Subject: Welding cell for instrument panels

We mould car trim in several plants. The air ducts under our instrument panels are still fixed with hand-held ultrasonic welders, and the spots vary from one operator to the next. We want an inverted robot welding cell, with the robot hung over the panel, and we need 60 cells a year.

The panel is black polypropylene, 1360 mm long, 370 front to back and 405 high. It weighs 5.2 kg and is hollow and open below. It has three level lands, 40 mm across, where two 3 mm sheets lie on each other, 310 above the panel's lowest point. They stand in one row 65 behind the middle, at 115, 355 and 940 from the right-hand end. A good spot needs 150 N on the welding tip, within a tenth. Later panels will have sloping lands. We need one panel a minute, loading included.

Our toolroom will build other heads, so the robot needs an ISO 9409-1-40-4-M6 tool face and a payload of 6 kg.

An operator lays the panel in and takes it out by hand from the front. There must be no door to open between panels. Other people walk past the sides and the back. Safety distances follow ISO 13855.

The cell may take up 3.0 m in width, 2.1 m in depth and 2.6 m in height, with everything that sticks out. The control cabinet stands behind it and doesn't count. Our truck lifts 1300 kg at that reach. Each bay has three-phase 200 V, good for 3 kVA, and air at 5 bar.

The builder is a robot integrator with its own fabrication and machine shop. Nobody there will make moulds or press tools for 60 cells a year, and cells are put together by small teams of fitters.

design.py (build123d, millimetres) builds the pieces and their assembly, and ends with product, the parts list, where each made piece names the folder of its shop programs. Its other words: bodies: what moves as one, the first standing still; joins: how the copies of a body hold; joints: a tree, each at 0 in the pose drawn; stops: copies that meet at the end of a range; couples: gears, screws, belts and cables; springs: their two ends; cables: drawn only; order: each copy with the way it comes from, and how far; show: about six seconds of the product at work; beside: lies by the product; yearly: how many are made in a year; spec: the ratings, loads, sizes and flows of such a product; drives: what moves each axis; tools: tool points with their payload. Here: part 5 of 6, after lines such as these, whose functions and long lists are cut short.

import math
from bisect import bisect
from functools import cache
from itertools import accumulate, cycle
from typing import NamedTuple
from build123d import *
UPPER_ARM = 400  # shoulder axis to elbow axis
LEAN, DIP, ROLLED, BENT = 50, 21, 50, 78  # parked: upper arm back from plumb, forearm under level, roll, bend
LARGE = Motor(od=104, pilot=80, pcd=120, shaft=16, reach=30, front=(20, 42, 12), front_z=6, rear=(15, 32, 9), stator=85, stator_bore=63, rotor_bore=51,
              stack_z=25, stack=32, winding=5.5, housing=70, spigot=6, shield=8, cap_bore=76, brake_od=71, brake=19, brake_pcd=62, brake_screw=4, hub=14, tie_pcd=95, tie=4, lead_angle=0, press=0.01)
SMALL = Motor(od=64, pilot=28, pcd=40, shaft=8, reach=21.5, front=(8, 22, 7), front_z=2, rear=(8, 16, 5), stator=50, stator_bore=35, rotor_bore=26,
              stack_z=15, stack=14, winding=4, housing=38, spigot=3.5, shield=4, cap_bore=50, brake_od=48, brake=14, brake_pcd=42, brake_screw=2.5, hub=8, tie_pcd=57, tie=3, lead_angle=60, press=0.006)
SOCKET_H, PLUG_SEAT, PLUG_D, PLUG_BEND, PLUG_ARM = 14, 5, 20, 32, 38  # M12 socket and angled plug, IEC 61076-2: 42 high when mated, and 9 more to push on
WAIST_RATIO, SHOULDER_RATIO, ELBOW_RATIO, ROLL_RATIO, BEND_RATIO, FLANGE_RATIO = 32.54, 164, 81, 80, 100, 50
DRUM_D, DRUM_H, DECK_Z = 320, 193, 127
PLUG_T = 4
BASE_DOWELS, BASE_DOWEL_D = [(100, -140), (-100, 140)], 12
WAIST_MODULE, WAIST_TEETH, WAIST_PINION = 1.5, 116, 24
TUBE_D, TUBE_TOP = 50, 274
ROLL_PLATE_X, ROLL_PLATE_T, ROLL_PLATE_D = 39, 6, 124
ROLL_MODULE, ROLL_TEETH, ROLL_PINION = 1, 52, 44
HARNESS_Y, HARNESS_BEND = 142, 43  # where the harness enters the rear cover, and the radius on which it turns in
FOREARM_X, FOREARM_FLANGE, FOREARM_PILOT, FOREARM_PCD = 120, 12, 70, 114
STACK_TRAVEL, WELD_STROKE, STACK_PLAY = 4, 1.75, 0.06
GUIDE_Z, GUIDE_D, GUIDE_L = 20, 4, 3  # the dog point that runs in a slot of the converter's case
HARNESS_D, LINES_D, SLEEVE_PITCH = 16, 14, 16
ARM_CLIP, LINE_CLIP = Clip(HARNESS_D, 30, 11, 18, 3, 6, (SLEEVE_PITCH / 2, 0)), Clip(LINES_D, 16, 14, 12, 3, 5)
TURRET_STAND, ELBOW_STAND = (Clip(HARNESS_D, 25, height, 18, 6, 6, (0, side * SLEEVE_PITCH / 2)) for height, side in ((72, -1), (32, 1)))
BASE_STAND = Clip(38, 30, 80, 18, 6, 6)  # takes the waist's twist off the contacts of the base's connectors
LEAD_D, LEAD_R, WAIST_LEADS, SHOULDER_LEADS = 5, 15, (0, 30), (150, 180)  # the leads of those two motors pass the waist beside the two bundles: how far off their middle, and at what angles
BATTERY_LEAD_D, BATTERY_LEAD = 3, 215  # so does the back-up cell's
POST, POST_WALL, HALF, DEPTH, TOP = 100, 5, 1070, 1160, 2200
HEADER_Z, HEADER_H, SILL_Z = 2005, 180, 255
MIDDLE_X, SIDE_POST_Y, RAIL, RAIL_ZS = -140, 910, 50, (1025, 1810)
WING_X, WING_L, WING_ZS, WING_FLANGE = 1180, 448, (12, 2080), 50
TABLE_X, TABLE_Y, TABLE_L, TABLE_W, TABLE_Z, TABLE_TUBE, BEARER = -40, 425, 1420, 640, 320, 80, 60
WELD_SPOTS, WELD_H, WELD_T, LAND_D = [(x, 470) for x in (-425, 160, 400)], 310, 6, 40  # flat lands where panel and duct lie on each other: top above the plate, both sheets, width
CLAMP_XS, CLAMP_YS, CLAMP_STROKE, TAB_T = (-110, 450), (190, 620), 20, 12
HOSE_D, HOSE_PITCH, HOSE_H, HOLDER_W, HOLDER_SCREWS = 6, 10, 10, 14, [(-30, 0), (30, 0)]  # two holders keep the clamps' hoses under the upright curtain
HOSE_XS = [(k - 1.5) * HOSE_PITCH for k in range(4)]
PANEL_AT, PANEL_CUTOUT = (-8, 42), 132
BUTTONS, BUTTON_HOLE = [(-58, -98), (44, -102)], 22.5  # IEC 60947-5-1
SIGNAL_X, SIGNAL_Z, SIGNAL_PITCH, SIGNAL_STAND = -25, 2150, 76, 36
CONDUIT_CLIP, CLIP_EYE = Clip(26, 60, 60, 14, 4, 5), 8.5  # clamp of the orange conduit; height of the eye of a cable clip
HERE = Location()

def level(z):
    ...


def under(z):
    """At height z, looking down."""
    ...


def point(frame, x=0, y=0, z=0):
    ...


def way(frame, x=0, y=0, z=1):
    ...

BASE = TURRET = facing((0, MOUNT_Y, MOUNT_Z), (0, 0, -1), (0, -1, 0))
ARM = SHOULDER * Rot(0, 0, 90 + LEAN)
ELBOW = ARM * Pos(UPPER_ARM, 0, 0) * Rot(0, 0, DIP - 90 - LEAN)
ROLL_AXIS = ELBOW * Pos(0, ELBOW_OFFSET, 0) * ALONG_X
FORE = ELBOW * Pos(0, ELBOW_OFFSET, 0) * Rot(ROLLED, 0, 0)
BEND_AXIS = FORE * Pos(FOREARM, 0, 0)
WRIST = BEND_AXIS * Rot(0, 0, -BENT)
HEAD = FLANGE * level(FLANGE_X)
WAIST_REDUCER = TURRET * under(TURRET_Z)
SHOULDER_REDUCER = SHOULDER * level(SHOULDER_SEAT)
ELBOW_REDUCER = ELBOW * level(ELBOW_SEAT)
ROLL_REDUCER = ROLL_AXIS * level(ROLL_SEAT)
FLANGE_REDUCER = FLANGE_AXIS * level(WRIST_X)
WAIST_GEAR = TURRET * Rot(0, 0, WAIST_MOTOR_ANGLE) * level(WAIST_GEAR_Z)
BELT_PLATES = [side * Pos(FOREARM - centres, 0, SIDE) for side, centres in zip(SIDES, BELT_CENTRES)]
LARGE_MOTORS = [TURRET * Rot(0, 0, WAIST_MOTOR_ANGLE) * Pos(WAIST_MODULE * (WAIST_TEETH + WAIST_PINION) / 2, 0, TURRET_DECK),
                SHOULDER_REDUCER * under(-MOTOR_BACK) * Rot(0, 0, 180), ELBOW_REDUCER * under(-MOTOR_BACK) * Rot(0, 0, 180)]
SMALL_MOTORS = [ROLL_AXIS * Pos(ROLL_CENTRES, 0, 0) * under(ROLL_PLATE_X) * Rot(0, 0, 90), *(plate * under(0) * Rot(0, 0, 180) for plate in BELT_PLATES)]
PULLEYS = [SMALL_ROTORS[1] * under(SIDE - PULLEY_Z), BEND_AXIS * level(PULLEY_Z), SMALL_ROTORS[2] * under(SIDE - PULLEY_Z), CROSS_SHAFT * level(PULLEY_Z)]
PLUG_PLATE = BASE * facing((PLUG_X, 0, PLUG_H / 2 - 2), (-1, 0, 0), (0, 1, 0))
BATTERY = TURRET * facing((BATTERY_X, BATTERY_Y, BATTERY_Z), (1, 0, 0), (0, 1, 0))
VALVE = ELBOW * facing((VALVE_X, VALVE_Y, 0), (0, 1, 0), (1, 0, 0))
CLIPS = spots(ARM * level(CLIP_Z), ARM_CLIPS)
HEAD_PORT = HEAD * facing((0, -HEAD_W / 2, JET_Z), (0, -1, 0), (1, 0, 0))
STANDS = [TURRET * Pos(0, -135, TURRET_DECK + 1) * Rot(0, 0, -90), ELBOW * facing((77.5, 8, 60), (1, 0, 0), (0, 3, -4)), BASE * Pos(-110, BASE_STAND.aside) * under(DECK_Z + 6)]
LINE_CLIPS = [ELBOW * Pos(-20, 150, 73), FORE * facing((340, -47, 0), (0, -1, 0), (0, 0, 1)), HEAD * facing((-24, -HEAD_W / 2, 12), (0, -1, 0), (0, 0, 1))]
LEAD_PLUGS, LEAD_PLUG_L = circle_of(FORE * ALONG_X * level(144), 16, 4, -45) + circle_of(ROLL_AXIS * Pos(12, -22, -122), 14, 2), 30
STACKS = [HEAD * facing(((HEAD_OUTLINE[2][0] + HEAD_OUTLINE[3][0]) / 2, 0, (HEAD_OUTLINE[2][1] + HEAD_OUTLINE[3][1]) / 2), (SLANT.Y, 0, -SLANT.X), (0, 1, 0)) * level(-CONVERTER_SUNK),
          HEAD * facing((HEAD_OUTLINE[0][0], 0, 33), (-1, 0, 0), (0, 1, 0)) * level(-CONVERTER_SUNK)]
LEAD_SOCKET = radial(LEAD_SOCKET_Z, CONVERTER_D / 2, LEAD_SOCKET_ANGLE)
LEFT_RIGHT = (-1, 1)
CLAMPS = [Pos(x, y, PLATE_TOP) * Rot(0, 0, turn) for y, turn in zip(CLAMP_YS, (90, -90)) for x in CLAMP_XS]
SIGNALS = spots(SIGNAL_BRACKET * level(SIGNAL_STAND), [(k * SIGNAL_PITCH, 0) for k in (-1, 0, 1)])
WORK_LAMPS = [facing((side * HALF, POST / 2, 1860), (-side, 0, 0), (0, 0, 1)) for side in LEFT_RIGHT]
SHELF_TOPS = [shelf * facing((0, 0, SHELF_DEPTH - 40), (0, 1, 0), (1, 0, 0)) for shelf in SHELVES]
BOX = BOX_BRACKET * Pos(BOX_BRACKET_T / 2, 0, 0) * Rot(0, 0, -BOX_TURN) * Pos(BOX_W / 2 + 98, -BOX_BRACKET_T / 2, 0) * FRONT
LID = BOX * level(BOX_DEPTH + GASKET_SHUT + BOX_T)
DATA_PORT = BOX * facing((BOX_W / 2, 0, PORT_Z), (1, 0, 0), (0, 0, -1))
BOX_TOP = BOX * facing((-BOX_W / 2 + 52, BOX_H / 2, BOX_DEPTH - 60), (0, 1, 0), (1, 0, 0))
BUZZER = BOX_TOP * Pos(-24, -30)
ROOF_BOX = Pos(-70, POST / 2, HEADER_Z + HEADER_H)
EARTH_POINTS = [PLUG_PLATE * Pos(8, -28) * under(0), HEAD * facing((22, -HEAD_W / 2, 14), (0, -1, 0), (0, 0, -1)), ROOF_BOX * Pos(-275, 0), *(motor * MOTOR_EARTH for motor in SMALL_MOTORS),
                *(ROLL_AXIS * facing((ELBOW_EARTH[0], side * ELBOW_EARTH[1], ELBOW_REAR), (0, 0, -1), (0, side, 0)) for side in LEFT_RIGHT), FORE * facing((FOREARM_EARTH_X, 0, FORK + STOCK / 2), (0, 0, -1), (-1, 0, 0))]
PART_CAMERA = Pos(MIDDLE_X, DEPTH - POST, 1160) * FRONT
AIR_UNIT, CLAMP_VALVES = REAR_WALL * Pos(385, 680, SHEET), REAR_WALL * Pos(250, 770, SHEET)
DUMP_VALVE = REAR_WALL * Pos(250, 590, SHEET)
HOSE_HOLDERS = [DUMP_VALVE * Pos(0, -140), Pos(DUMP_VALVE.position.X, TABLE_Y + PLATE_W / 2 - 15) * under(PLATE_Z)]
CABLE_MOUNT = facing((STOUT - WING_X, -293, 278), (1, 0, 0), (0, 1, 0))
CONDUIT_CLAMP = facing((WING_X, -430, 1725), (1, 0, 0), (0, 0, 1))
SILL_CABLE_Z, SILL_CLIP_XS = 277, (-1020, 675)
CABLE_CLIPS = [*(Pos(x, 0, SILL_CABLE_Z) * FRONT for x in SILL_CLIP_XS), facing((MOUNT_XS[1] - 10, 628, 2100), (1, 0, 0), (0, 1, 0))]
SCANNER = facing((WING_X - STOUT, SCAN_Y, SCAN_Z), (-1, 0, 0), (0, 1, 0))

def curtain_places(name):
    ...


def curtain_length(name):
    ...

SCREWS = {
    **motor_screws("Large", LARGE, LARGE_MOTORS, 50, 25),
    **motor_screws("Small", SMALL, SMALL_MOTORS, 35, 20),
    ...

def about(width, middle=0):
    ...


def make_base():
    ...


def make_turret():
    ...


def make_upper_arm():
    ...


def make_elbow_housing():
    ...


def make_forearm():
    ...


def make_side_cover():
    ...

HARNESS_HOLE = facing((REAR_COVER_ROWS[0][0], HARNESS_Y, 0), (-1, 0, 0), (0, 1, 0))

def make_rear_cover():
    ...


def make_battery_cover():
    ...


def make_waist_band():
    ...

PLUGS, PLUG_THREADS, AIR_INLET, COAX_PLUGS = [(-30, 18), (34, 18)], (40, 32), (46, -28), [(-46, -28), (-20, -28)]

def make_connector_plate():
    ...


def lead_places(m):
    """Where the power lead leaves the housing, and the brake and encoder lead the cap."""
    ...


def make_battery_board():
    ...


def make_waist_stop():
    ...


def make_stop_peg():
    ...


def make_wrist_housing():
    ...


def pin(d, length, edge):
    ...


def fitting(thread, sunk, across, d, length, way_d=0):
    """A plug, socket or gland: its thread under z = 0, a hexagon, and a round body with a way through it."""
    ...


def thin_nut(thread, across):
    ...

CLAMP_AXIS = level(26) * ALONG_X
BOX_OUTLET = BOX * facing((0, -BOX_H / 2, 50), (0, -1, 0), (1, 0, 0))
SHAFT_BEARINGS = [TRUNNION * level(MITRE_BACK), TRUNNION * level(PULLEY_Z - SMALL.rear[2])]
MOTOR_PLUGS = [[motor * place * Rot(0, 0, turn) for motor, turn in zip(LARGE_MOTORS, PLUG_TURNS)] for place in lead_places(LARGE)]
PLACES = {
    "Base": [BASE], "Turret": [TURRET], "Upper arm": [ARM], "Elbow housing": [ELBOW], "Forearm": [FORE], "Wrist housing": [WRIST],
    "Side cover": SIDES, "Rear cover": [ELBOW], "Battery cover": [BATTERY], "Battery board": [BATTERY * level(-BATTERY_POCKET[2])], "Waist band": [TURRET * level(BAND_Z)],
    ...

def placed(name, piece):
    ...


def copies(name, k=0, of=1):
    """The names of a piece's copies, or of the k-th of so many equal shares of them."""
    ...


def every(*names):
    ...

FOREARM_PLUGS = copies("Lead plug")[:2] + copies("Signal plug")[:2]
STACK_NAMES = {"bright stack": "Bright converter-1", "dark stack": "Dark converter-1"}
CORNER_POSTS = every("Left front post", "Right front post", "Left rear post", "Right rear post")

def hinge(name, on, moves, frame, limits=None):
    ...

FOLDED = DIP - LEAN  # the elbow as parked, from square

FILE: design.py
# The ranges are those of the bare arm. In the booth the controller keeps it off the walls and the work, the head off the forearm and the elbow
# off the turret's column; with the head's lines fitted it also holds the flange to half a turn each way
JOINTS = [
    hinge("waist", "frame", "turret", WAIST_REDUCER * under(0), [-170, 170]),
    hinge("shoulder", "turret", "upper arm", SHOULDER_REDUCER, [-150 - LEAN, 70 - LEAN]),
    hinge("elbow", "upper arm", "elbow housing", ELBOW_REDUCER, [-60 - FOLDED, 200 - FOLDED]),
    hinge("roll", "elbow housing", "forearm", ROLL_REDUCER, [-180 - ROLLED, 180 - ROLLED]),
    hinge("bend", "forearm", "wrist", BEND_AXIS, [-125 + BENT, 125 + BENT]),
    hinge("flange", "wrist", "head", FLANGE_REDUCER, [-360, 360]),
    hinge("waist input", "turret", "waist input", WAIST_GEAR), hinge("waist rotor", "turret", "waist rotor", LARGE_MOTORS[0]),
    hinge("shoulder rotor", "turret", "shoulder rotor", LARGE_MOTORS[1] * under(0)), hinge("elbow rotor", "elbow housing", "elbow rotor", LARGE_MOTORS[2] * under(0)),
    hinge("roll input", "elbow housing", "roll input", ROLL_REDUCER), hinge("roll rotor", "elbow housing", "roll rotor", SMALL_MOTORS[0] * under(0)),
    hinge("bend input", "forearm", "bend input", PULLEYS[1]), hinge("bend rotor", "forearm", "bend rotor", BELT_PLATES[0]),
    hinge("flange input", "wrist", "flange input", FLANGE_REDUCER), hinge("cross shaft", "wrist", "cross shaft", SHAFT_BEARINGS[0]), hinge("flange rotor", "forearm", "flange rotor", BELT_PLATES[1]),
    *[{"name": name, "type": "slide", "on": "head", "moves": name, "at": point(stack, z=GUIDE_Z), "axis": way(stack), "range": [-STACK_TRAVEL, 0]} for name, stack in zip(STACK_NAMES, STACKS)],
    *[{"name": f"clamp {k + 1}", "type": "slide", "on": "frame", "moves": f"clamp {k + 1}", "at": point(clamp * CLAMP_AXIS), "axis": way(clamp, 1, 0, 0), "range": [-CLAMP_STROKE, 0]} for k, clamp in enumerate(CLAMPS)],
]


def couple(follows, drive, between, **more):
    return {"follows": follows, "drive": drive, "between": [name if name[-1].isdigit() else f"{name}-1" for name in between], **more}


COUPLES = [
    couple("waist input", "waist", ["Waist reducer input", "Waist reducer carrier"], ratio=-WAIST_RATIO, unit=True),
    couple("waist rotor", "waist input", ["Waist pinion", "Waist gear"], ratio=-WAIST_TEETH / WAIST_PINION),
    couple("shoulder rotor", "shoulder", ["Shoulder input gear", "Shoulder reducer carrier"], ratio=SHOULDER_RATIO, unit=True),
    couple("elbow rotor", "elbow", ["Elbow input gear", "Elbow reducer carrier"], ratio=-ELBOW_RATIO, unit=True),
    couple("roll input", "roll", ["Roll reducer input", "Roll reducer output"], ratio=-ROLL_RATIO, unit=True),
    couple("roll rotor", "roll input", ["Roll pinion", "Roll gear"], ratio=-ROLL_TEETH / ROLL_PINION),
    couple("bend input", "bend", ["Bend reducer input", "Bend reducer output"], ratio=-BEND_RATIO, unit=True),
    couple("bend rotor", "bend input", ["Pulley-1", "Pulley-2"], belt="Bend belt-1"),
    couple("flange input", "flange", ["Flange reducer input", "Flange reducer output"], ratio=-FLANGE_RATIO, unit=True),
    couple("cross shaft", "flange input", ["Mitre gear-1", "Mitre gear-2"], ratio=-1),
    couple("flange rotor", "cross shaft", ["Pulley-3", "Pulley-4"], belt="Flange belt-1"),  # this motor also turns one to one with the bend
]

# rated: motor torque x ratio x 0.8 (cycloidal) or 0.7 (strain wave); peak: the amplifier's limit, no more than motor or reducer bear
DRIVES = [
    *[{"joint": joint, "by": [f"{size} stator-{k}", f"{size} rotor-{k}"], "rated": rated, "peak": peak, "speed": speed, "brake": True, **({"with": "bend"} if joint == "flange" else {})}
      for joint, size, k, rated, peak, speed in [("waist", "Large", 1, 400, 980, 150), ("shoulder", "Large", 2, 410, 1020, 150), ("elbow", "Large", 3, 200, 560, 170),
                                                 ("roll", "Small", 1, 27, 74, 340), ("bend", "Small", 2, 28, 57, 340), ("flange", "Small", 3, 14.7, 39, 500)]],
    *[{"joint": f"clamp {k}", "by": [f"Clamp cylinder-{k}", f"Clamp finger-{k}"], "rated": 220, "peak": 220, "speed": 100} for k in range(1, len(CLAMPS) + 1)],
]


# ---------------------------------------------------------------- order of assembly
PLUS_X, MINUS_X, PLUS_Y, MINUS_Y, PLUS_Z, MINUS_Z = (1, 0, 0), (-1, 0, 0), (0, 1, 0), (0, -1, 0), (0, 0, 1), (0, 0, -1)


def place_of(copy):
    name, _, number = copy.rpartition("-")
    return PLACES[name][int(number) - 1]


def start(*names):
    return [{"put": list(names)}]


def put(names, side=PLUS_Z, travel=60):
    """Steps that bring copies in from that side, each in its own coordinates."""
    steps = {}
    for copy in copies(names) if isinstance(names, str) and names in PLACES else [names] if isinstance(names, str) else names:
        steps.setdefault(tuple(v + 0 for v in way(place_of(copy), *side)), []).append(copy)
    return [{"put": together, "from": list(direction), "travel": travel} for direction, together in steps.items()]


def unit(names, side=PLUS_Z, travel=60):
    """The parts of a bought unit come in together, along the axes of the first."""
    return [{"put": list(names), "from": way(place_of(names[0]), *side), "travel": travel}]


def tighten(name, k=0, of=1):
    return put(copies(name, k, of), PLUS_Z, SCREWS[name].length + 2)


def earthed(k):
    return put(f"Earth lug-{k}", PLUS_Z, 10) + tighten("Earth screw", k - 1, len(EARTH_POINTS))


def bolt(name):
    return tighten(f"{name} screw") + put(f"{name} nut", PLUS_Z, 15)


def group(name, lead, side, travel, *steps):
    """Builds a group aside and brings it in from that side of the lead copy."""
    return [{"group": name, "steps": sum(steps, [])}, {"put": [f"@{name}"], "from": way(place_of(lead), *side), "travel": travel}]


def carried_in(names, aside, down=0):
    """Comes in through the front of the booth, and goes sideways to its place."""
    return [{"put": list(names), "path": [*([[0, 0, -down]] if down else []), [aside, 0, 0], *([[0, 0, -5 * down]] if down else []), [0, -2 * DEPTH, 0]]}]


def wound(copy):
    return [{"put": [copy], "in_place": "wound"}]


def motor_steps(size, k, axis):
    own, number, large = lambda name: f"{size} {name}-{k + 1}", k + 1 + 3 * (size == "Small"), size == "Large"
    rotor = group(f"{axis} rotor set", own("motor shaft"), PLUS_Z, 130, start(own("motor shaft")), put(own("rotor"), PLUS_Z, 90),
                  unit([own("front inner ring"), own("front outer ring")], MINUS_Z), unit([own("rear inner ring"), own("rear outer ring")]))
    cap = group(f"{axis} motor cap set", own("motor cap"), PLUS_Z, 40, start(own("motor cap")), put(f"Encoder board-{number}", PLUS_Z, 35), tighten(f"{size} board screw", k, 3))
    return (start(own("motor housing")) + unit([own("stator"), own("windings")]) + rotor + put(own("wave washer"), PLUS_Z, 45) + put(own("end shield"), PLUS_Z, 45)
            + unit([own("brake"), own("brake armature"), own("brake disc")], PLUS_Z, 30) + tighten(f"{size} brake screw", k, 3)
            + put(f"Magnet holder-{number}", PLUS_Z, 10) + put(f"Encoder magnet-{number}", PLUS_Z, 10) + cap + tighten(f"{size} tie screw", k, 3)
            + (put(f"Motor seal-{k + 1}", PLUS_Z, 40) + put(f"Motor O-ring-{k + 1}", PLUS_Z, 40) + put(f"Motor key-{k + 1}", PLUS_Z, 10) + put([f"Motor socket-{k + 1}", f"Encoder socket-{k + 1}"], PLUS_Z, 12) if large
               else put(own("motor seal"), PLUS_Z, 30) + put(copies("Motor grommet", k, 3), PLUS_Z, 10) + earthed(4 + k)))


def cycloidal_steps(axis, *more):
    return unit([f"{axis} reducer case-1", f"{axis} reducer carrier-1", *more]) + wound(f"{axis} O-ring-1")


def strain_wave(axis):
    return [f"{axis} reducer {part}-1" for part in ("case", "output", "input")]


def plugged(k):
    """Each plug of a fitted large motor comes in along it, and is pushed onto its socket."""
    return [{"put": [copy], "path": [way(place_of(copy), z=SOCKET_H - PLUG_SEAT + 3), way(LARGE_MOTORS[k], z=70)]} for copy in (f"Motor plug-{k + 1}", f"Encoder plug-{k + 1}")]


def axial_drive(axis, k):
    """The reducer from one side of the housing, and the motor with its input gear from the other."""
    return (group(f"{axis} reducer set", f"{axis} reducer case-1", PLUS_Z, 90, cycloidal_steps(axis), put(f"Hub dowel-{k}", PLUS_Z, 15)) + tighten(f"{axis} case screw")
            + group(f"{axis} motor", f"Large motor housing-{k + 1}", PLUS_Z, 200, motor_steps("Large", k, axis), put(f"{axis} input gear", MINUS_Z, 30), tighten("Input gear screw", k - 1, 2))
            + tighten("Large motor screw", k, 3) + plugged(k))


def belt_drive(axis, k):
    """The belt goes on while the motor is slid toward the wrist; the plate is then drawn back and screwed tight."""
    return (group(f"{axis} motor", f"Belt motor plate-{k}", PLUS_Z, 90, motor_steps("Small", k, axis), put(f"Belt motor plate-{k}", PLUS_Z, 30), tighten("Belt motor screw", k - 1, 2),
                  put(f"Pulley-{2 * k - 1}", PLUS_Z, 20), tighten("Pulley screw", 2 * k - 2, 4))
            + put(f"Pulley-{2 * k}", PLUS_Z, 20) + tighten("Pulley screw", 2 * k - 1, 4) + wound(f"{axis} belt-1") + tighten("Belt plate screw", k - 1, 2))


def bearing(name, k=1):
    return [f"{name} inner ring-{k}", f"{name} outer ring-{k}"]


TURRET_STEPS = sum([
    start("Turret-1"), put("Waist seal", PLUS_Z, 70),
    group("waist reducer set", "Waist reducer case-1", PLUS_Z, 70, cycloidal_steps("Waist", "Waist reducer input-1"), put("Waist gear", PLUS_Z, 20), tighten("Waist gear screw")),
    tighten("Waist case screw"), put("Waist band", MINUS_Z, 80), tighten("Band screw"), tighten("Blanking screw"),
    group("base set", "Base-1", MINUS_Z, 230, start("Base-1"), put("Waist tube", MINUS_Z, 230), put("Deck O-ring", PLUS_Z, 140),
          group("connector set", "Connector plate-1", PLUS_Z, 30, start("Connector plate-1"), put(every("Base connector", "Signal connector", "Coax connector", "Air inlet"), PLUS_Z, 20),
                put(every("Connector nut", "Signal nut", "Coax nut", "Air inlet nut"), PLUS_Z, 20), earthed(1)),
          tighten("Connector plate screw")),
    tighten("Waist carrier screw"), unit(["Base stand-1", "Stand insert-1"], PLUS_Z, 140), tighten("Stand screw", 2, 3), put("Waist stop", PLUS_Z, 70), put("Stop peg", PLUS_Z, 60), put("Waist buffer", PLUS_Z, 50),
    group("waist motor", "Large motor housing-1", PLUS_Z, 60, motor_steps("Large", 0, "Waist"), put("Waist pinion", MINUS_Z, 30), put("Pinion washer", PLUS_Z, 5), tighten("Pinion screw")),
    tighten("Large motor screw", 0, 3), plugged(0), axial_drive("Shoulder", 1), put("Turret stand", PLUS_Z, 20), tighten("Stand screw", 0, 3),
    put("Battery board", PLUS_Z, 25), tighten("Battery board screw"), put("Battery cover", PLUS_Z, 20), tighten("Battery cover screw"),
], [])
FOREARM_STEPS = sum([
    put("Forearm", PLUS_X, 30), tighten("Forearm screw"), earthed(9), [{"put": FOREARM_PLUGS, "path": [way(FORE, 66, 0, 0), way(FORE, 0, 0, -90)]}],
    [{"put": ["Wrist housing-1"], "from": way(FORE, 1, 0, 0), "travel": 110}], unit(strain_wave("Bend"), MINUS_Z, 40), tighten("Bend case screw"), tighten("Bend output screw"),
    group("trunnion set", "Wrist trunnion-1", PLUS_Z, 60, start("Wrist trunnion-1"), unit(bearing("Shaft"), MINUS_Z, 10), unit(bearing("Shaft", 2), PLUS_Z, 10), unit(bearing("Support"), PLUS_Z, 20),
          put("Cross shaft", PLUS_Z, 60), put("Mitre gear-1", MINUS_Z, 25), tighten("Mitre screw", 0, 2)),
    tighten("Trunnion screw"), put("Bearing cap", PLUS_Z, 30), tighten("Cheek screw"),
    group("flange reducer set", "Flange reducer case-1", PLUS_Z, 50, unit(strain_wave("Flange")), put("Mitre shim", MINUS_Z, 25), put("Mitre gear-2", MINUS_Z, 25), tighten("Mitre screw", 1, 2)),
    put("Nose ring", PLUS_Z, 35), tighten("Nose screw"),
    group("tool flange set", "Tool flange-1", PLUS_Z, 20, start("Tool flange-1"), put("Flange dowel", PLUS_Z, 12)), tighten("Flange screw"),
    belt_drive("Bend", 1), belt_drive("Flange", 2), put("Side cover", PLUS_Z, 30), tighten("Side cover screw"),
], [])
ELBOW_STEPS = sum([
    start("Elbow housing-1"), axial_drive("Elbow", 2),
    group("roll reducer set", "Roll reducer case-1", PLUS_Z, 50, unit(strain_wave("Roll")), wound("Roll O-ring-1"), put("Roll gear", MINUS_Z, 15), tighten("Roll gear screw")), tighten("Roll case screw"),
    group("roll motor", "Roll motor plate-1", MINUS_Z, 200, motor_steps("Small", 0, "Roll"), put("Pilot O-ring", PLUS_Z, 30), put("Roll motor plate", PLUS_Z, 30), put(copies("Screw seal", 0, 2), PLUS_Z, 20),
          tighten("Roll motor screw"), put("Roll pinion", PLUS_Z, 20), tighten("Roll pinion screw"), put("Roll tube", MINUS_Z, 120), wound("Plate O-ring-1")),
    put(copies("Screw seal", 1, 2), PLUS_Z, 110), tighten("Roll plate screw"), earthed(7), earthed(8), put(["Lead plug-3", "Signal plug-3"], MINUS_Z, 40), put("Rear cover", MINUS_X, 180), put("Cover grommet", PLUS_Z, 15),
    tighten("Rear cover screw"), put("Air valve", PLUS_Z, 20), tighten("Valve screw"),
    put("Output O-ring", PLUS_Z, 30), put("Forearm flange", PLUS_Z, 40), tighten("Roll output screw"), put("Roll seal", MINUS_Z, 20), FOREARM_STEPS,
    put(["Elbow stand-1", "Line clip-1", "Line clip-2"], PLUS_Z, 20), tighten("Stand screw", 1, 3), tighten("Line clip screw", 0, 3), tighten("Line clip screw", 1, 3),
], [])
# The harness is pulled through before the covers go on. The mitre gears are packed with grease as they go in; the other gear rooms are filled last, and then their outlets are plugged
ROBOT_STEPS = sum([
    TURRET_STEPS, group("arm set", "Upper arm-1", PLUS_Z, 30, start("Upper arm-1"), put("Hub O-ring", PLUS_Z, 20)), tighten("Shoulder hub screw"),
    group("elbow set", "Elbow housing-1", MINUS_Z, 40, ELBOW_STEPS), tighten("Elbow hub screw"),
    put("Grease plug", PLUS_Z, 15), put("Drain plug", PLUS_Z, 12), put("Core plug", PLUS_Z, 15), put("Harness clip", PLUS_Z, 20), tighten("Clip screw"),
], [])


def bay(name, posts, sill, header, *more):
    """The front or the rear of the frame, welded flat on a jig."""
    return group(name, sill, (-1, 0, 0) if posts == 0 else (1, 0, 0), 200, start(sill), *[put(post, (side, 0, 0), 50) for post, side in zip(CORNER_POSTS[posts:], LEFT_RIGHT)], put(header, PLUS_Y, 220),
                 put(copies("Foot plate")[posts:posts + 2], MINUS_Z, 20), put(copies("Post cap")[posts:posts + 2], PLUS_Z, 20), *more)


def guard(k):
    return group(f"guard {k + 1}", f"Guard upright-{2 * k + 1}", MINUS_Y, 80, start(f"Guard upright-{2 * k + 1}"), put(copies("Guard rail", k, 2), MINUS_Z, 30), put(f"Guard mesh-{k + 1}", MINUS_X, 230),
                 put(f"Guard upright-{2 * k + 2}", PLUS_X, 30), tighten("Guard joint screw", k, 2))


def nut(k):
    return put(f"Panel nut-{k}", PLUS_Z, 30)


FRAME_STEPS = sum([
    bay("rear bay", 2, "Sill-2", "Rear header-1", put("Middle post", PLUS_Y, 120), put("Rear rail", PLUS_X, 120)),
    put("Cross rail", MINUS_Z, 50), put("Side post", PLUS_X, 120), group("robot mount", "Robot bearer-1", MINUS_Z, 50, start("Mounting plate-1"), put("Robot bearer", MINUS_Y, 50)),
    put("Table bearer", MINUS_Z, 50), bay("front bay", 0, "Sill-1", "Front header-1"),
], [])
BOOTH_STEPS = sum([
    *[carried_in([f"{name} curtain-{k + 1}", f"{name} curtain front-{k + 1}"], -150 * side) for name in ("Upright", "Sloping") for k, side in enumerate(LEFT_RIGHT)],
    *[carried_in(copies("Inner curtain screw", k, 4), -150 * side) for k, side in enumerate(LEFT_RIGHT * 2)],
    put("Skirt-1", PLUS_Z, 40), tighten("Skirt screw", 0, 2), put("Scrap bin", PLUS_Y, 900), put("Skirt-2", PLUS_Z, 40), tighten("Skirt screw", 1, 2),
    group("subframe", "Table end-1", MINUS_Y, 300, start("Table beam-1"), put("Table end", PLUS_Z, 30), put("Table beam-2", PLUS_X, 30), put("Table cap", PLUS_Z, 20), put("Scrap tray", MINUS_Z, 30), tighten("Tray screw")),
    put("Subframe bolt", PLUS_Z, TABLE_TUBE + 20), put("Fixture post", PLUS_Z, 30), put("Fixture rail", MINUS_Y, 30), tighten("Rail screw"),
    group("fixture", "Fixture plate-1", PLUS_Z, 40, start("Fixture plate-1"), put("Support"), put("Anvil"), put("End stop"), tighten("Support screw"), put("Nest"), put("Locator"), tighten("Nest screw"),
          put("Rail pad", MINUS_Z, 30), tighten("Pad screw"), put("Hose holder-2", PLUS_Z, 20), tighten("Plate holder screw"), put("Instrument panel", PLUS_Z, WELD_H)),
    tighten("Fixture bolt"),
    *[unit([f"Clamp cylinder-{k}", f"Clamp finger-{k}"], MINUS_X, 300) for k in (1, 2)],
    *[[{"put": [f"Clamp cylinder-{k}", f"Clamp finger-{k}"], "path": [[0, 100, 0], [0, 0, 60], [-2 * DEPTH, 0, 0]]}] for k in (3, 4)], tighten("Clamp screw"),
    put("Side wall"), tighten("Side wall screw"), group("window set", "Left rear wall-1", MINUS_Z, 60, start("Left rear wall-1"), put("Low window", MINUS_Z, 20), bolt("Window")),
    group("air set", "Right rear wall-1", MINUS_Z, 150, start("Right rear wall-1"), unit(["Air unit-1", "Air unit knob-1"]), put("Clamp valve"), put("Dump valve"), bolt("Air unit"),
          put("Hose holder-1"), bolt("Wall holder")), tighten("Rear wall screw"),
    put("Dark window", PLUS_Z, 20), put("Window frame", PLUS_Z, 20), bolt("Window frame"),
    carried_in(copies("Notice frame"), 220), put("Warning sign", PLUS_Z, 20), guard(0), guard(1), put("Guard bracket", PLUS_Z, 20), tighten("Guard bracket screw"),
    put("Left wing", MINUS_Y), put("Right wing", MINUS_Y),
    *[[{"put": copies("Wing bolt", k, 2), "path": [[0, -40, 0], [-150 * side, 0, 0], [0, -2 * DEPTH, 0]]}] for k, side in enumerate(LEFT_RIGHT)],
    *[unit([bar, front], PLUS_Z, 40) for bar, front in zip(copies("Outer curtain"), copies("Outer curtain front"))],
    *[carried_in(copies("Outer curtain screw", k, 2), -150 * side) for k, side in enumerate(LEFT_RIGHT)], put("Outer curtain nut", PLUS_Z, 15),
    carried_in(copies("Area scanner"), -150), carried_in(copies("Scanner screw"), -150), put("Scanner nut", PLUS_Z, 15), put("Conduit clamp", PLUS_Z, 20), tighten("Conduit clamp screw"), carried_in(copies("Conduit clamp nut"), -150),
    put("Left post cover", MINUS_Y), put("Right post cover", MINUS_Y), bolt("Post cover"), put("Switch shelf", PLUS_Z, 20), bolt("Shelf"),
    unit(["Stop station-1", "Station knob-1"], PLUS_Z, 35), nut(4), put("Start button", PLUS_Z, 35), nut(5),
    *[unit([lamp, lens], PLUS_Z, 30) for lamp, lens in zip(copies("Work lamp"), copies("Work lamp lens"))], tighten("Work lamp screw"),
    group("signal set", "Signal bracket-1", PLUS_Z, 30, start("Signal bracket-1"), put(every("Green lamp", "Blue lamp", "Red lamp"), PLUS_Z, 35), nut(1), nut(2), nut(3)), tighten("Signal bracket screw"),
    put("Roof box", PLUS_Z, 20), tighten("Roof box screw"), earthed(3),
    unit(["Part camera-1", "Camera lens-1"], PLUS_Z, 20), tighten("Camera screw"),
    put("Box bracket", PLUS_X, 30), bolt("Box bracket"), group("box shell", "Control box-1", PLUS_Z, 30, start("Control box-1"), put("Box top", MINUS_Z, 30), put("Box floor", PLUS_Z, 30)), tighten("Box screw"),
    put("Safety relay", PLUS_Z, 170), bolt("Relay"), put("Conduit gland", PLUS_Z, 20), nut(8), nut(9), put("Buzzer", PLUS_Z, 35), nut(10), put("Data port", PLUS_Z, 20), tighten("Port screw"),
    group("lid set", "Box lid-1", PLUS_Z, 60, start("Box lid-1"), put("Lid gasket", PLUS_Z, 30), unit(["Touch panel-1", "Touch screen-1"], PLUS_Z, 50), tighten("Panel screw"),
          put(every("Legend plate", "Reset legend", "Box label"), PLUS_Z, 10), put(every("Stop button", "Reset button"), PLUS_Z, 35), nut(6), nut(7)),
    *[unit([f"{on_box}-{k}", f"{on_lid}-{k}"], PLUS_Z, 20) for on_box, on_lid in (("Box hinge", "Lid hinge"), ("Latch", "Latch keeper")) for k in (1, 2)], tighten("Lid screw"), tighten("Latch screw"),
    carried_in(copies("Cable mount"), 200), put(copies("Cable clip")[:2], PLUS_Z, 20), [{"put": ["Cable clip-3"], "path": [[60, 0, 0], [0, 0, 200]]}], carried_in(copies("Hook"), 200), carried_in(copies("Clipboard"), 200),
], [])
ORDER = sum([
    FRAME_STEPS, put("Base dowel", PLUS_Z, 20), group("robot", "Base-1", PLUS_Z, 40, ROBOT_STEPS),
    *[carried_in(copies("Base bolt", k, 2), 250 * side, 50) for k, side in enumerate(LEFT_RIGHT)],
    put("Welding head", PLUS_Z, 20), tighten("Head screw"), put("Jet nozzle", PLUS_Z, 10), put("Weld spring", PLUS_Z, 45), put("Bright converter", PLUS_Z, 35), put("Dark converter", PLUS_Z, 35), put("Converter screw", PLUS_Z, 18),
    *[group(f"horn set {k + 1}", horn, PLUS_Z, 15, start(horn), tighten("Horn stud", k, 2)) for k, horn in enumerate(copies("Horn"))], put("Line clip-3", PLUS_Z, 10), tighten("Line clip screw", 2, 3),
    earthed(2), put("Air fitting", PLUS_Z, 10), BOOTH_STEPS,
], [])

# ---------------------------------------------------------------- cables and hoses
def leg(body, frame, *points):
    return [(body, Vector(point(frame, *p))) for p in points]


def tangents(stops):
    chords = [(b - a) / (b - a).length ** 2 for (_, a), (_, b) in zip(stops, stops[1:])]
    return [along.normalized() for along in (chords[0], *(a + b for a, b in zip(chords, chords[1:])), chords[-1])]


def lane(stops, r, angle):
    """The way of one cable in a bundle, r off its middle."""
    ways = tangents(stops)
    side, out = Plane((0, 0, 0), z_dir=ways[0]).x_dir.rotate(Axis((0, 0, 0), ways[0]), angle), []
    for (body, at), along in zip(stops, ways):
        side = (side - along * side.dot(along)).normalized()
        out.append((body, at + side * r))
    return out


def cable(d, *legs, finish="black rubber"):
    stops = sum(legs, [])
    return {"d": d, "finish": finish, "through": [[body, [round(v, 2) for v in at], [round(v, 4) for v in along]] for (body, at), along in zip(stops, tangents(stops))]}


def held(body, place, clip, eye=0):
    _, aside, height = clip.eyes[eye]
    return leg(body, place, *[(x, aside, height) for x in about(clip.width + 8)])

# The harness twists in the hollow waist and in the roll tube. At shoulder and elbow each sleeve bends in a free loop between two clamps, outside the upper arm;
# each loop is so long that it bends on 3.5 diameters or more over the joint's whole range, and the elbow's come in through the sector that the upper arm never sweeps.
TO_TURRET = leg("frame", PLACES["Stand insert"][0], *[(0, 0, z) for z in about(BASE_STAND.width + 2)]) + leg("frame", BASE, (-45, 0, 56), (-6, 0, 92), (0, 0, DECK_Z - 6), (0, 0, TUBE_TOP - 20), (0, 0, TUBE_TOP + 8))
AT_TURRET = len(TO_TURRET)


def along_arm(eye, from_waist, shoulder, elbow):
    """The way of a sleeve through that eye of each clamp, with its loops about the two axes as the upper arm sees them."""
    at_elbow = ARM * Pos(UPPER_ARM, 0)
    return (lane(TO_TURRET, SLEEVE_PITCH / 2, 270 + 180 * eye) + leg("turret", TURRET, *from_waist) + held("turret", STANDS[0], TURRET_STAND, eye)
            + leg("turret", ARM, *shoulder[:4]) + leg("upper arm", ARM, *shoulder[4:]) + [stop for clip in CLIPS for stop in held("upper arm", clip, ARM_CLIP, eye)]
            + leg("upper arm", at_elbow, *elbow[:2]) + leg("elbow housing", at_elbow, *elbow[2:]) + held("elbow housing", STANDS[1], ELBOW_STAND, eye))


HARNESS = along_arm(0, [(9, -19, 329), (23, -72, 341)], [(-4, 149, 212), (-69, 118, 238), (-91, 48, 235), (-45, -4, 214), (19, 9, 193), (64, 57, 182)],
                    [(-35, 87, 195), (43, 82, 191), (91, 19, 189), (69, -52, 214), (5, -93, 214), (-42, -99, 158)])
TOOL_LINES = along_arm(1, [(9, -29, 317), (23, -72, 325)], [(-12, 159, 203), (-65, 125, 220), (-79, 62, 222), (-37, 19, 204), (19, 33, 183), (62, 79, 178)],
                       [(-47, 98, 177), (12, 69, 183), (41, 15, 205), (22, -46, 221), (-29, -89, 208), (-60, -106, 150)])
TURN_IN = [(0, -HARNESS_BEND * (1 + math.cos(a)), 5 + HARNESS_BEND * math.sin(a)) for a in (k * math.pi / 6 for k in range(7))]
TO_COVER = (leg("elbow housing", ELBOW, (98, 66, 62), (72, 104, 80), (34, 150, 87)) + held("elbow housing", LINE_CLIPS[0], LINE_CLIP)[::-1]
            + leg("elbow housing", ELBOW, (-110, 154, 86)) + leg("elbow housing", ELBOW * HARNESS_HOLE, *TURN_IN, (0, 0, -13)))
TO_FOREARM = leg("elbow housing", ROLL_AXIS, (6, 2, -120), (0, 0, -60), (0, 0, ROLL_PLATE_X - 12), (0, 0, FOREARM_X + 4))
# the tool's lines lie loosely round the forearm, which stores their slack for the roll, and pass the wrist in a free loop between two clips
COIL_TURNS, COIL_XS, COIL_Y, COIL_Z = 2, (150, 324), 98, 100
COIL = [(COIL_XS[0] + (COIL_XS[1] - COIL_XS[0]) * t, -(COIL_Y - 14 * t) * math.copysign(abs(math.cos(a)) ** 0.75, math.cos(a)), COIL_Z * math.copysign(abs(math.sin(a)) ** 0.75, math.sin(a)))
        for t, a in ((k / (8 * COIL_TURNS), k * math.pi / 4) for k in range(8 * COIL_TURNS))]
TOOL_LOOP = (leg("elbow housing", ELBOW, (114, 68, 64), (117, 118, 88), (118, 182, 72)) + leg("forearm", FORE, (124, 84, -28), (132, 24, -90), (141, -56, -72), *COIL)
             + held("forearm", LINE_CLIPS[1], LINE_CLIP) + leg("forearm", FORE, (334, -56, 62), (366, -8, 96), (420, 44, 104), (478, 36, 108))
             + leg("wrist", WRIST, (-8, 84, 76), (10, 86, 22)) + leg("head", HEAD, (-40, -54, -34)) + held("head", LINE_CLIPS[2], LINE_CLIP))
AT_VALVE = 4  # where the cooling hose joins them


ENCODER_PLUG, EARTH = 15.2, "green and yellow plastic"  # mouth of the plug from the middle of the board


def from_plug(k, route, r, angle):
    """From the k-th connector of the base (power, signal, air, two coaxial) along a lane of that route."""
    pin_at = PLUG_PLATE * Pos(*[*PLUGS, AIR_INLET, *COAX_PLUGS][k]) * Rot(0, 0, angle) * Pos(7 * (k < 2), 0)
    return leg("frame", pin_at, (0, 0, PLUG_T - 12), (0, 0, -30)) + lane(route, r, angle)


def coupled(k, *onward):
    """A small motor's lead, in two lengths that meet in the k-th plug; those of the wrist pass the roll tube."""
    wrist = k < 4
    ends = leg("forearm" if wrist else "elbow housing", LEAD_PLUGS[k], *[(0, 0, z) for z in (-2, 4, LEAD_PLUG_L - 4, LEAD_PLUG_L + 2)])
    trunk = from_plug(k % 2, HARNESS, 5.2, 54 + 46 * k + 22 * (k > 2)) + lane(TO_COVER, 4.4, 60 * k)
    return [cable(4, trunk, lane(TO_FOREARM, 3.1, 90 * k) * wrist, ends[:2]), cable(4, ends[2:], *onward)]


def large_lead(body, k, n):
    return leg(body, MOTOR_PLUGS[n][k], (PLUG_ARM + 5, 0, PLUG_BEND), (PLUG_ARM, 0, PLUG_BEND))


def small_lead(body, k, n):
    at = SMALL_MOTORS[k] * lead_places(SMALL)[n]
    return leg(body, at, (0, 0, 4), (0, 0, 0), (0, 0, -4), (0, 0, (SMALL.stator - SMALL.od) / 2 - 2 if n == 0 else ENCODER_PLUG - SMALL.od / 2))


def to_lug(body, k):
    return leg(body, EARTH_POINTS[k - 1], (16, 0, 2.3), (14, 0, 2.3))


def motor_earth(body, plug, k, frame, *points):
    """The earth core of a small motor's power lead, from its plug to the k-th lug."""
    return cable(2, leg(body, LEAD_PLUGS[plug], (0, 0, LEAD_PLUG_L - 4), (0, 0, LEAD_PLUG_L + 2)), leg(body, frame, *points), to_lug(body, k), finish=EARTH)


def inner_leads(body, k):
    """In a large motor: from its sockets to the windings, the brake and the encoder board."""
    power, signal = (LARGE_MOTORS[k] * place for place in lead_places(LARGE))
    return [cable(3, leg(body, power, (0, 0, -5), (0, 0, (LARGE.stator - LARGE.od) / 2 - 2))),
            cable(2, leg(body, signal, (-2, 0, -5), (-3.5, 0, (LARGE.brake_od - LARGE.od) / 2))),
            cable(2.5, leg(body, signal, (1, 0, -5), (3.4, 0, -15), (3.8, 0, -26), (3.8, 0, ENCODER_PLUG - LARGE.od / 2)))]


def converter_lead(k):
    slack = [(-20, -60, 56), (16, -72, 58), (48, -60, 28)], [(-20, -52, 50), (-20, -54, 76), (-44, -42, 88), (-56, -30, 72)]
    return leg("head", HEAD, *slack[k]) + leg(list(STACK_NAMES)[k], STACKS[k] * LEAD_SOCKET, (0, 0, 12), (0, 0, 6))


ROBOT_CABLES = [
    *[lead for n in (0, 1) for lead in [  # 0: power and earth; 1: brake and encoder
        cable(LEAD_D, from_plug(n, TO_TURRET, LEAD_R, WAIST_LEADS[n]), leg("turret", TURRET, (-14, 4 + 8 * n, 322), (-62, 6 + 4 * n, 346 + 8 * n), (-136, -22, 336 + 22 * n), (-170, -72, 323 + 34 * n)), large_lead("turret", 0, n)),
        cable(LEAD_D, from_plug(n, TO_TURRET, LEAD_R, SHOULDER_LEADS[n]), leg("turret", TURRET, (2, 14, 325), (6, 58 + 14 * n, 358), (22, 102 + 34 * n, 374), (54, 110 + 36 * n, 388)), large_lead("turret", 1, n)),
        cable(5, from_plug(n, HARNESS, 5 * n, 0), leg("elbow housing", ELBOW, (96, 44 - 6 * n, 24), (80, 56, -28 - 8 * n), (24, 62, -46 - 26 * n), (-58, 66, -42 - 35 * n)), large_lead("elbow housing", 2, n)),
        *coupled(4 + n, leg("elbow housing", ROLL_AXIS, (10 - 8 * n, -28, -52 - 12 * n), (0, -28, -9 - 28 * n)), small_lead("elbow housing", 0, n)),
        *coupled(n, leg("forearm", FORE, (196, 20, 4 - 6 * n), (210, 33, 14 - 24 * n), (260, 41, 15 - 28 * n)), small_lead("forearm", 1, n)),
        *coupled(2 + n, leg("forearm", FORE, (193, -13, 16 - 33 * n), (195, -38, 18 - 38 * n), (198, -48, 4 * n - 3)), small_lead("forearm", 2, n)),
        cable(5, from_plug(3 + n, TOOL_LINES, 3.7, 108 + 144 * n), lane(TOOL_LOOP, 3.3, 120 * n), converter_lead(n)),
    ]],
    *[lead for k, body in enumerate(("turret", "turret", "elbow housing")) for lead in inner_leads(body, k)],
    *[cable(1, leg(body, motor * lead_places(SMALL)[1], (-1, 1, -8), (-2, 3, -11), (-3, 4, -14))) for body, motor in zip(("elbow housing", "forearm", "forearm"), SMALL_MOTORS)],  # to the brakes
    cable(2.5, leg("frame", PLUG_PLATE * Pos(*PLUGS[0]), (0, -9, PLUG_T - 12), (2, -12, -24), (40, -26, -28), (64, -38, -14)), leg("frame", EARTH_POINTS[0], (21, 0, 3), (14, 0, 2.3)), finish=EARTH),
    cable(2.5, from_plug(0, TOOL_LINES, 5, 58), lane(TOOL_LOOP, 4.4, 60), leg("head", HEAD, (-22, -46, 33), (-5, -44, 16), (-1, -40, -10), (16, -35, -15)), leg("head", EARTH_POINTS[1], (18, 0, 2.3), (14, 0, 2.3)), finish=EARTH),
    cable(2.5, from_plug(0, HARNESS, 6, 180), TO_COVER, leg("elbow housing", ROLL_AXIS, (4, -2, -144), (-18, -20, -108), (-39, -33, -72)), to_lug("elbow housing", 7), finish=EARTH),
    cable(2.5, to_lug("elbow housing", 8)[::-1], leg("elbow housing", ROLL_AXIS, (-36, 35, -64), (-18, 26, -48)), leg("elbow housing", ROLL_AXIS * Rot(0, 0, 135), *[(5.3, 0, x) for x in (10, 30, 126, 130)]),
          leg("forearm", FORE, (143, 0, 15), (165, 0, 29), (186, 0, 34)), to_lug("forearm", 9), finish=EARTH),
    motor_earth("elbow housing", 4, 4, ROLL_AXIS, (14, -31, -52), (11, -27, -6)), motor_earth("forearm", 0, 5, FORE, (196, 20, 8), (210, 31, 18), (255, 35, 18), (271, 31, 17)),
    motor_earth("forearm", 2, 6, FORE, (187, -14, 4), (197, -26, -5)),
    cable(BATTERY_LEAD_D, from_plug(1, TO_TURRET, LEAD_R, BATTERY_LEAD), leg("turret", TURRET, (6, 22, 325), (14, 100, 385), (60, 128, 490), (190, 104, 520), (252, 60, 498)), leg("turret", BATTERY, (36, 0, 2), (20, 0, 2), (6, -6, -1), (0, -14, -8))),
    cable(3, from_plug(1, TOOL_LINES, 4.7, 180), leg("elbow housing", ELBOW, (100, 72, 66), (74, 120, 86), (30, 186, 74)), leg("elbow housing", VALVE, (-50, -50, 8), (-92, -24, 30), (-76, 0, 34), (-66, 0, 34))),
    cable(6, from_plug(2, TOOL_LINES, 3.2, 0), leg("elbow housing", ELBOW, (104, 70, 62), (92, 120, 82), (86, 186, 62)), leg("elbow housing", VALVE, (90, -33, 6), (75, -15, 18), (58, -12, 20), (54, -12, 20))),
    cable(6, leg("elbow housing", VALVE, (54, 12, 20), (58, 12, 20), (104, 29, 12)), lane(TOOL_LOOP, 3.5, 240)[AT_VALVE:], leg("head", HEAD, (-47, -62, 56), (-25, -90, 60)), leg("head", HEAD_PORT, (-3, 7, 50), (0, 0, 26), (0, 0, 18))),
    # braided sleeves
    cable(HARNESS_D, HARNESS[AT_TURRET + 1:]), cable(LINES_D, TOOL_LINES[AT_TURRET + 1:]), cable(LINES_D, TO_COVER[1:]), cable(LINES_D, TOOL_LOOP[1:]),
]

BEHIND_HEADER, BOX_ROOF, WHITE_HOSE = POST + 14, HEADER_Z + HEADER_H + 22, "#e6e2da plastic"


def fixed(frame, *points):
    return leg("frame", frame, *points)


def from_roof_box(x):
    return fixed(ROOF_BOX, (x, 45, 30), (x, 50, 30), (x, 90, 30))


def down_the_post(side, y, z):
    """From the roof box along the back of the header, and down beside a front post."""
    return from_roof_box(side * 180) + fixed(HERE, (side * 420, y + 30, 2192), (side * 560, y, 2150), (side * 960, y, 2150), (side * (HALF - 30), y, 2070), (side * (HALF - 20), y, z))


def down_the_back(x):
    return [(x, DEPTH - POST - 10 - y, z) for y, z in ((90, 2180), (0, 2090), (0, 2060), (0, 1960))]


def into_outlet(x):
    return fixed(BOX_OUTLET, (x, 0, 110), (x, 0, 44), (x, 0, -14)) + fixed(BOX, (x, -40, 40), (4 * x, 10, 30), (4 * x, 32, 30))


def at_curtain(name, side, end):
    length, at = curtain_length(name), curtain_places(name)[side > 0]
    return fixed(at, *[(length - x if end else x, 0, 22) for x in (8, 12)])


def clamp_hose(k, clamp, *points):
    """From the k-th outlet of the clamp valve down the wall, and from holder to holder, 190 under the upright curtain's lowest beam."""
    x, (wall, plate) = HOSE_XS[k], HOSE_HOLDERS
    through = [(x, y * HOLDER_W, HOSE_H) for y in (0.7, 0.5, -0.5, -0.7)]
    return cable(HOSE_D, fixed(CLAMP_VALVES, (3 * x, 0, 42), (3 * x, 0, 48), (2.6 * x, -45, 84)), fixed(wall, (1.4 * x, 110, 68), *through, (x, -62, 70), (x, -12, 248)),
                 fixed(plate, *through[::-1]), fixed(HERE, *points), fixed(clamp, (-100, 0, 38), (-65, 0, 34), (-60, 0, 34)))


def to_relay(x, *points):
    return fixed(LID, *points) + fixed(BOX, (x, 10, 60), (x, 32, 60))


ALONG_SILL = fixed(HERE, (-1120, -36, 262), *[(x + end, -CLIP_EYE, SILL_CABLE_Z) for x in SILL_CLIP_XS for end in (-15, 15)], (900, -14, 270),
                   (1060, -40, 262), (1105, -340, 120), (1110, -410, 6), (1150, -460, 6), (1230, -480, 70), (1300, -480, 500))
BOOTH_CABLES = [
    cable(26, fixed(BOX_TOP, (0, 0, 42), (0, 0, 110)), fixed(HERE, (1245, -490, 1440), (1228, -490, 1570)), held("frame", CONDUIT_CLAMP, CONDUIT_CLIP),
          fixed(HERE, (1242, -490, 1950), (1236, -470, 2150), (1130, -170, 2270), (880, 40, 2240), (300, 50, 2240)), fixed(ROOF_BOX, (210, 0, 55)), finish="#d9482b plastic"),
    cable(8, fixed(BOX_TOP, (0, 0, 40), (0, 0, -14)), fixed(BOX, (-74, 104, 104), (-64, 84, 86), (-50, 78, 72))),
    *[cable(d, fixed(PLUG_PLATE * Pos(*at), (0, 0, out), (0, 0, out + 8)),
            fixed(BASE, (-355 - s, at[0] + 5, 105), (-340 - s, -65, 215 + s / 3), (-295 - s, -150, 210), (-255 - s, -205, 110), (-245 - s, -225, 0), (-260 - s, -225 - s / 2, -90), (-240, -190 - s, -170), (200, -130 - s, -165)),
            from_roof_box(110 + s)[::-1]) for d, at, out, s in ((20, PLUGS[0], PLUG_T + 62, 0), (18, PLUGS[1], PLUG_T + 62, 24))],
    *[cable(5, fixed(PLUG_PLATE * Pos(*at), (0, 0, PLUG_T + 36), (0, 0, PLUG_T + 44)),  # the ultrasonic feeds, slung round the base
            fixed(BASE * level(s), (-284, -90, 150), (-240, -180, 180), (-190, -240, 130), (-140, -225, 60), (-60, -176, 44), (6, -166, 50), (104, -130, 88), (160, -55, 104), (168, 16, 98), (152, 84, 78), (170, 150, 56)),
            fixed(BASE, (222, 165 - s, 0), (270, 150 - s, -110)), from_roof_box(-45 + s)[::-1]) for at, s in zip(COAX_PLUGS, (0, 6))],
    cable(3, fixed(CABLE_CLIPS[2], (-6, 0, CLIP_EYE), (6, 0, CLIP_EYE), (22, -30, 18), (30, -120, 34)), finish="black plastic"),  # the tie that those feeds hang in
    cable(26, from_roof_box(20), fixed(HERE, (-50, 500, BOX_ROOF + 4), (-50, DEPTH + 30, BOX_ROOF))),  # from the cabinet
    cable(2.5, fixed(ROOF_BOX, (-210, 0, 22), (-232, 0, 16)), fixed(EARTH_POINTS[2], (22, 0, 3), (14, 0, 2.3)), finish=EARTH),
    *[cable(4, fixed(ROOF_BOX, (x + 45, -45, 45), (x + 45, -47, 45), (x + 45, -66, 24)), fixed(lamp, (0, 30, -21), (0, 9.5, -21))) for x, lamp in zip((-SIGNAL_PITCH, 0, SIGNAL_PITCH), SIGNALS)],
    *[lead for side, lamp in zip(LEFT_RIGHT, WORK_LAMPS) for lead in [
        cable(5, down_the_post(side, BEHIND_HEADER, 2000), fixed(HERE, (side * (HALF - 8), 96, 1972), (side * (HALF - 8), 94, 1950))),
        cable(5, down_the_post(side, BEHIND_HEADER + 8, 1720), fixed(HERE, (side * (HALF - 18), 40, 1650), (side * (HALF - 22), 22, 1612)), at_curtain("Sloping", side, 0)),
        cable(5, at_curtain("Sloping", side, 1)[::-1], fixed(HERE, (side * (HALF - 24), SIDE_POST_Y + 14, 1238)), at_curtain("Upright", side, 0))]],
    cable(5, at_curtain("Outer", -1, 0)[::-1], lane(ALONG_SILL, 2.7, 270), into_outlet(-4)),
    cable(5, fixed(SHELF_TOPS[0], (0, 0, -28), (0, 0, -70)), fixed(HERE, (-1060, -490, 480), (-1025, -440, 380), (-1070, -380, 310)), fixed(CABLE_MOUNT, (-44, 0, 20), (-10, 0, 7), (10, 0, 7), (120, 0, 16)),
          lane(ALONG_SILL, 2.7, 90), into_outlet(0)),
    cable(5, at_curtain("Outer", 1, 0)[::-1], lane(ALONG_SILL, 5.5, 0)[7:], into_outlet(4)),
    cable(5, fixed(SCANNER, (40, -50, 14), (40, -56, 14)), fixed(Pos(WING_X - 17, 0), (0, -335, 1705), (0, -392, 1695), (0, -415, 1630), (0, -415, 1560), (0, -415, 420), (0, -415, 380), (-50, -365, 130)),
          lane(ALONG_SILL, 5.5, 180)[8:], into_outlet(-2)),
    cable(5, fixed(SHELF_TOPS[1], (0, 0, -28), (0, 0, -70)), fixed(HERE, (1210, -505, 500), (1310, -490, 620)), into_outlet(2)),
    *[cable(3, to_relay(x, (*at, -28 + n), (*at, -70))) for x, at, n in ((-30, BUTTONS[0], 1), (30, BUTTONS[1], 0))],
    cable(3, fixed(LID * Pos(*PANEL_AT), (0, -65, -25), (0, -85, -30), (0, -90, -80)), fixed(BOX, (0, 10, 75), (0, 32, 75))),
    cable(3, fixed(DATA_PORT, (0, -20, -16), (0, -20, -33)), fixed(BOX, (40, -22, 100), (20, -22, 118)), fixed(LID, (20, -22, -38))),  # programming port to touch panel
    cable(3, fixed(BUZZER, (0, 0, -28), (0, 0, -44)), fixed(BOX, (-84, 70, 84), (-62, 60, 60), (-50, 60, 60))),
    cable(5, from_roof_box(-100), fixed(HERE, (-170, 300, BOX_ROOF), *down_the_back(-170), (MIDDLE_X - 30, 1050, 1400)), fixed(PART_CAMERA, (-30, 80, 20), (-30, 52, 20))),
    cable(5, from_roof_box(-70), fixed(HERE, (-100, 300, BOX_ROOF), *down_the_back(-60), (-55, 1110, 1700), (-50, 1130, 1300), (-40, 1135, 900)), fixed(CLAMP_VALVES, (-110, 10, 20), (-60, 10, 20))),
    cable(5, from_roof_box(-85), fixed(HERE, (-112, 300, BOX_ROOF), *down_the_back(-72), (-76, 1110, 1700), (-72, 1124, 1300), (-64, 1122, 900), (-30, 1126, 680)), fixed(DUMP_VALVE, (-120, -30, 26), (-30, -30, 26))),
    cable(8, fixed(HERE, *[(600, DEPTH - y, z) for y, z in ((-30, 1995), (30, 1995), (62, 1960), (44, 1880), (24, 1700), (20, 1250), (20, 800))], (540, DEPTH - 28, 685)),
          fixed(AIR_UNIT, (50, -10, 30), (28, -10, 30)), finish=WHITE_HOSE),  # shop air
    cable(6, fixed(CLAMP_VALVES, (-60, -20, 20), (-110, -20, 20)), fixed(HERE, (10, 1142, 790), (-52, 1142, 930), (-62, 1140, 1300), (-70, 1120, 1700), (-62, 1000, 1925)),
          fixed(PLUG_PLATE * Pos(*AIR_INLET), (0, 0, 70), (0, 0, PLUG_T + 18)), finish=WHITE_HOSE),
    cable(8, fixed(AIR_UNIT, (-28, -10, 30), (-32, -10, 30)), fixed(DUMP_VALVE, (34, 0, 26), (30, 0, 26))),
    cable(8, fixed(DUMP_VALVE, (-30, 20, 26), (-36, 20, 26), (-66, 56, 24)), fixed(CLAMP_VALVES, (-45, -58, 22), (-45, -50, 22))),
    # to the clamps, under the fixture plate and round its front or its rear edge
    *[clamp_hose(k, clamp, (x + side * 50, 610, 503), (x, 480, 500), (x, 150, 500), (x, 95, 504), (x, 62, 532)) for k, clamp, x, side in zip((1, 2), CLAMPS, CLAMP_XS, (3, -2))],
    *[clamp_hose(k, clamp, (middle, 655, 506), (x + side * 45, 660, 504), (x, 715, 504), (x, 750, 532)) for k, clamp, x, side, middle in zip((0, 3), CLAMPS[2:], CLAMP_XS, (1, -1), (180, 320))],
]

# Supply rails, all from the controller's cabinet (3 x 200 V, 3 kVA, behind a 16 A breaker), through the roof box:
#   motor power   six amplifiers, 200 V; 5.6 A and 15 A for a second at J1 to J3 (4 x 0.75 mm2), 1 A and 3 A at J4 to J6 (4 x 0.25 mm2);
#                 18 phases and earth in the power connector; each amplifier limits its motor's heating, and the controller slows the arm where the whole cell would pass 3 kVA
#   brakes        24 V, 0.6 A each at J1 to J3 and 0.3 A at J4 to J6, from the brake board, in one 8-core cable with each encoder
#   encoders      5 V, 0.1 A each, RS-485 to their amplifiers. Each board reads its angle over SPI, counts whole turns with two latches, and keeps the rotor's
#                 offset, written at the motor's test, and the axis' zero. With the valve's two, brakes and encoders take 38 of the signal connector's 41 poles
#   back-up       the 3 V cell on the turret; its lead is spliced to the six encoder cables behind the signal connector, so it feeds their counters with the mains off
#                 or the arm unplugged: 6 x 0.005 mA, ten months without mains
#   converters    35 kHz generator, 500 W, up to 1000 V, one coaxial cable and one SHV connector each; it welds to a set energy, and rejects a spot whose power stays low, as it does
#                 without the weld force. Cooling valve 24 V, 0.1 A, from the cell's PLC
#   booth         24 V, 4 A, fused at the safety relay: touch panel, work and signal lamps, buzzer, camera, start button, curtains, scanner
#   stop circuit  both stop buttons, the three light curtains and the scanner, each on its own two-channel input of the safety relay. The front guard sees the operator: it is the outer
#                 curtain and, from that curtain's top beam up to 2200 and from wing to wing, the scanner. The sloping and the upright curtain see the arm, which at HOME lies wholly
#                 above and behind them. The relay's four output pairs:
#                   mains   the amplifiers' contactors: off with a stop button
#                   arm     safe torque off of all six amplifiers, and the brake supply: off with a stop button, the outer curtain or the scanner, each alone, wherever the arm is
#                   welder  contactor of the generator: off with any of the same
#                   air     dump valve and the clamp valve's coil: off with any of the same, so that the clamps open by their springs
#                 So the arm stands on its brakes, without torque, while the operator loads. All comes back only with the front guard clear and the start button touched.
#                 A stop button, or the front guard broken with the arm away from HOME, latches until the reset button is pressed.
#   safe distance the controller's safety-rated monitor of the axes holds waist and shoulder to 80 degrees a second, and the other axes to four fifths of their speeds in DRIVES. From there new brakes stop every axis in 0.12 s with the rated load
#                 (waist: 42 kg m2, 503 N m; shoulder: 26 kg m2, 525 N m less 201 of weight); 0.15 s is allowed, for worn ones; relay and brakes take 0.05 s to act. ISO 13855:
#                   outer curtain  0.22 s in all, 14 mm resolution: 2000 x 0.22 = 440
#                   scanner        0.27 s in all, 30 mm resolution: 1600 x 0.27 + 128 = 560; nothing that moves is higher than 2000, so nothing is added for reaching over its field
#                 The monitor keeps arm and head, with their braking way, that far behind the two planes, and 100 inside the walls and the roof
#   earth         from the roof box to the frame; from the power connector to the connector plate, and by wires of their own to the welding head and to the elbow housing, and from there
#                 through the roll tube to the forearm. Each motor has an earth core in its power cable: to the shell of a large one's socket, to the lug on a small one's housing
#   air           5 bar, through the filter and the dump valve to the clamp valve's manifold, and from there through the base and the cooling valve to the head's two jets
CABLES = ROBOT_CABLES + BOOTH_CABLES

AXES = [joint["name"] for joint in JOINTS[:6]]
# three welds, two with the dark converter and one with the bright: the axes over each spot, on it with the converter pressed in, and after following the melt by the pilot's length
WELDS = [("dark stack", (75, -12, -2, 28, 46, -6), (75, -20.09, 18.37, 11.69, 41.57, 13.8), (75, -20.47, 19.24, 11.11, 41.33, 14.52)),
         ("dark stack", (-65, 17, -1, -68, 39, 84), (-65, 6.59, 15.25, -65.8, 34.05, 81.52), (-65, 6.04, 16.12, -65.72, 33.75, 81.4)),
         ("bright stack", (-77, -8, -11, -11, 116, -157), (-77, -15.05, 7.06, 1.69, 108.2, -171.86), (-77, -15.37, 7.84, 2.31, 107.92, -172.59))]
DRAWN_IN = (10, 8, -2, -20, 20, 20)  # the arm draws in as it swings past the front, to keep its safe distance
# For loading, the arm swings out beside the work and folds up under the roof: 79 above the sloping curtain's beams, and above the top of the upright one
BESIDE_WORK, HOME = (-110, -100, 50, -50, 180, -25), (-105, -175, 130, -50, 180, 0)


def go(angles, seconds, **more):
    return {"move": dict(zip(AXES, angles)) | more, "seconds": seconds, "steady": True}


def weld_spot(stack, over, on, sunk, seconds):
    return [go(over, seconds), go(on, 0.25, **{stack: -WELD_STROKE}), {"light": True, "seconds": 0.05}, go(sunk, 0.2), go(over, 0.25, **{stack: 0})]


SHOW = [*weld_spot(*WELDS[0], 1), go(DRAWN_IN, 0.82), *weld_spot(*WELDS[1], 0.94), *weld_spot(*WELDS[2], 0.75),
        go(BESIDE_WORK, 1.19), go(HOME, 1), {"move": {f"clamp {k + 1}": -CLAMP_STROKE for k in range(len(CLAMPS))}, "seconds": 0.3}]

if __name__ == "__main__":
    assembly = Compound(children=[
        *placed("Base", make_base()),  # Base
        *placed("Turret", make_turret()),  # Turret
        *placed("Upper arm", make_upper_arm()),  # Upper arm
        *placed("Elbow housing", make_elbow_housing()),  # Elbow housing
        *placed("Forearm", make_forearm()),  # Forearm
        *placed("Wrist housing", make_wrist_housing()),  # Wrist housing
        *placed("Side cover", make_side_cover()),  # Side cover
        *placed("Rear cover", make_rear_cover()),  # Rear cover
        *placed("Battery cover", make_battery_cover()),  # Battery cover
        *placed("Battery board", make_battery_board()),  # Battery board
        *placed("Waist band", make_waist_band()),  # Waist band
        *placed("Connector plate", make_connector_plate()),  # Connector plate
        *placed("Base connector", fitting(PLUG_THREADS[0], 12, 46, 44, 62, 20)),  # Base connector
        *placed("Connector nut", thin_nut(PLUG_THREADS[0], 46)),  # Connector nut
        *placed("Signal connector", fitting(PLUG_THREADS[1], 12, 38, 36, 62, 18)),  # Signal connector
        *placed("Signal nut", thin_nut(PLUG_THREADS[1], 36)),  # Signal nut
        *placed("Coax connector", fitting(12, 12, 16, 15, 36, 5)),  # Coax connector
        *placed("Coax nut", thin_nut(12, 14)),  # Coax nut
        *placed("Air inlet", fitting(12, 12, 14, 13, 18, 6)),  # Air inlet
        *placed("Air inlet nut", thin_nut(12, 14)),  # Air inlet nut
        *placed("Base dowel", pin(BASE_DOWEL_D, 30, 1.2)),  # Base dowel
        *placed("Waist stop", make_waist_stop()),  # Waist stop
        *placed("Stop peg", make_stop_peg()),  # Stop peg
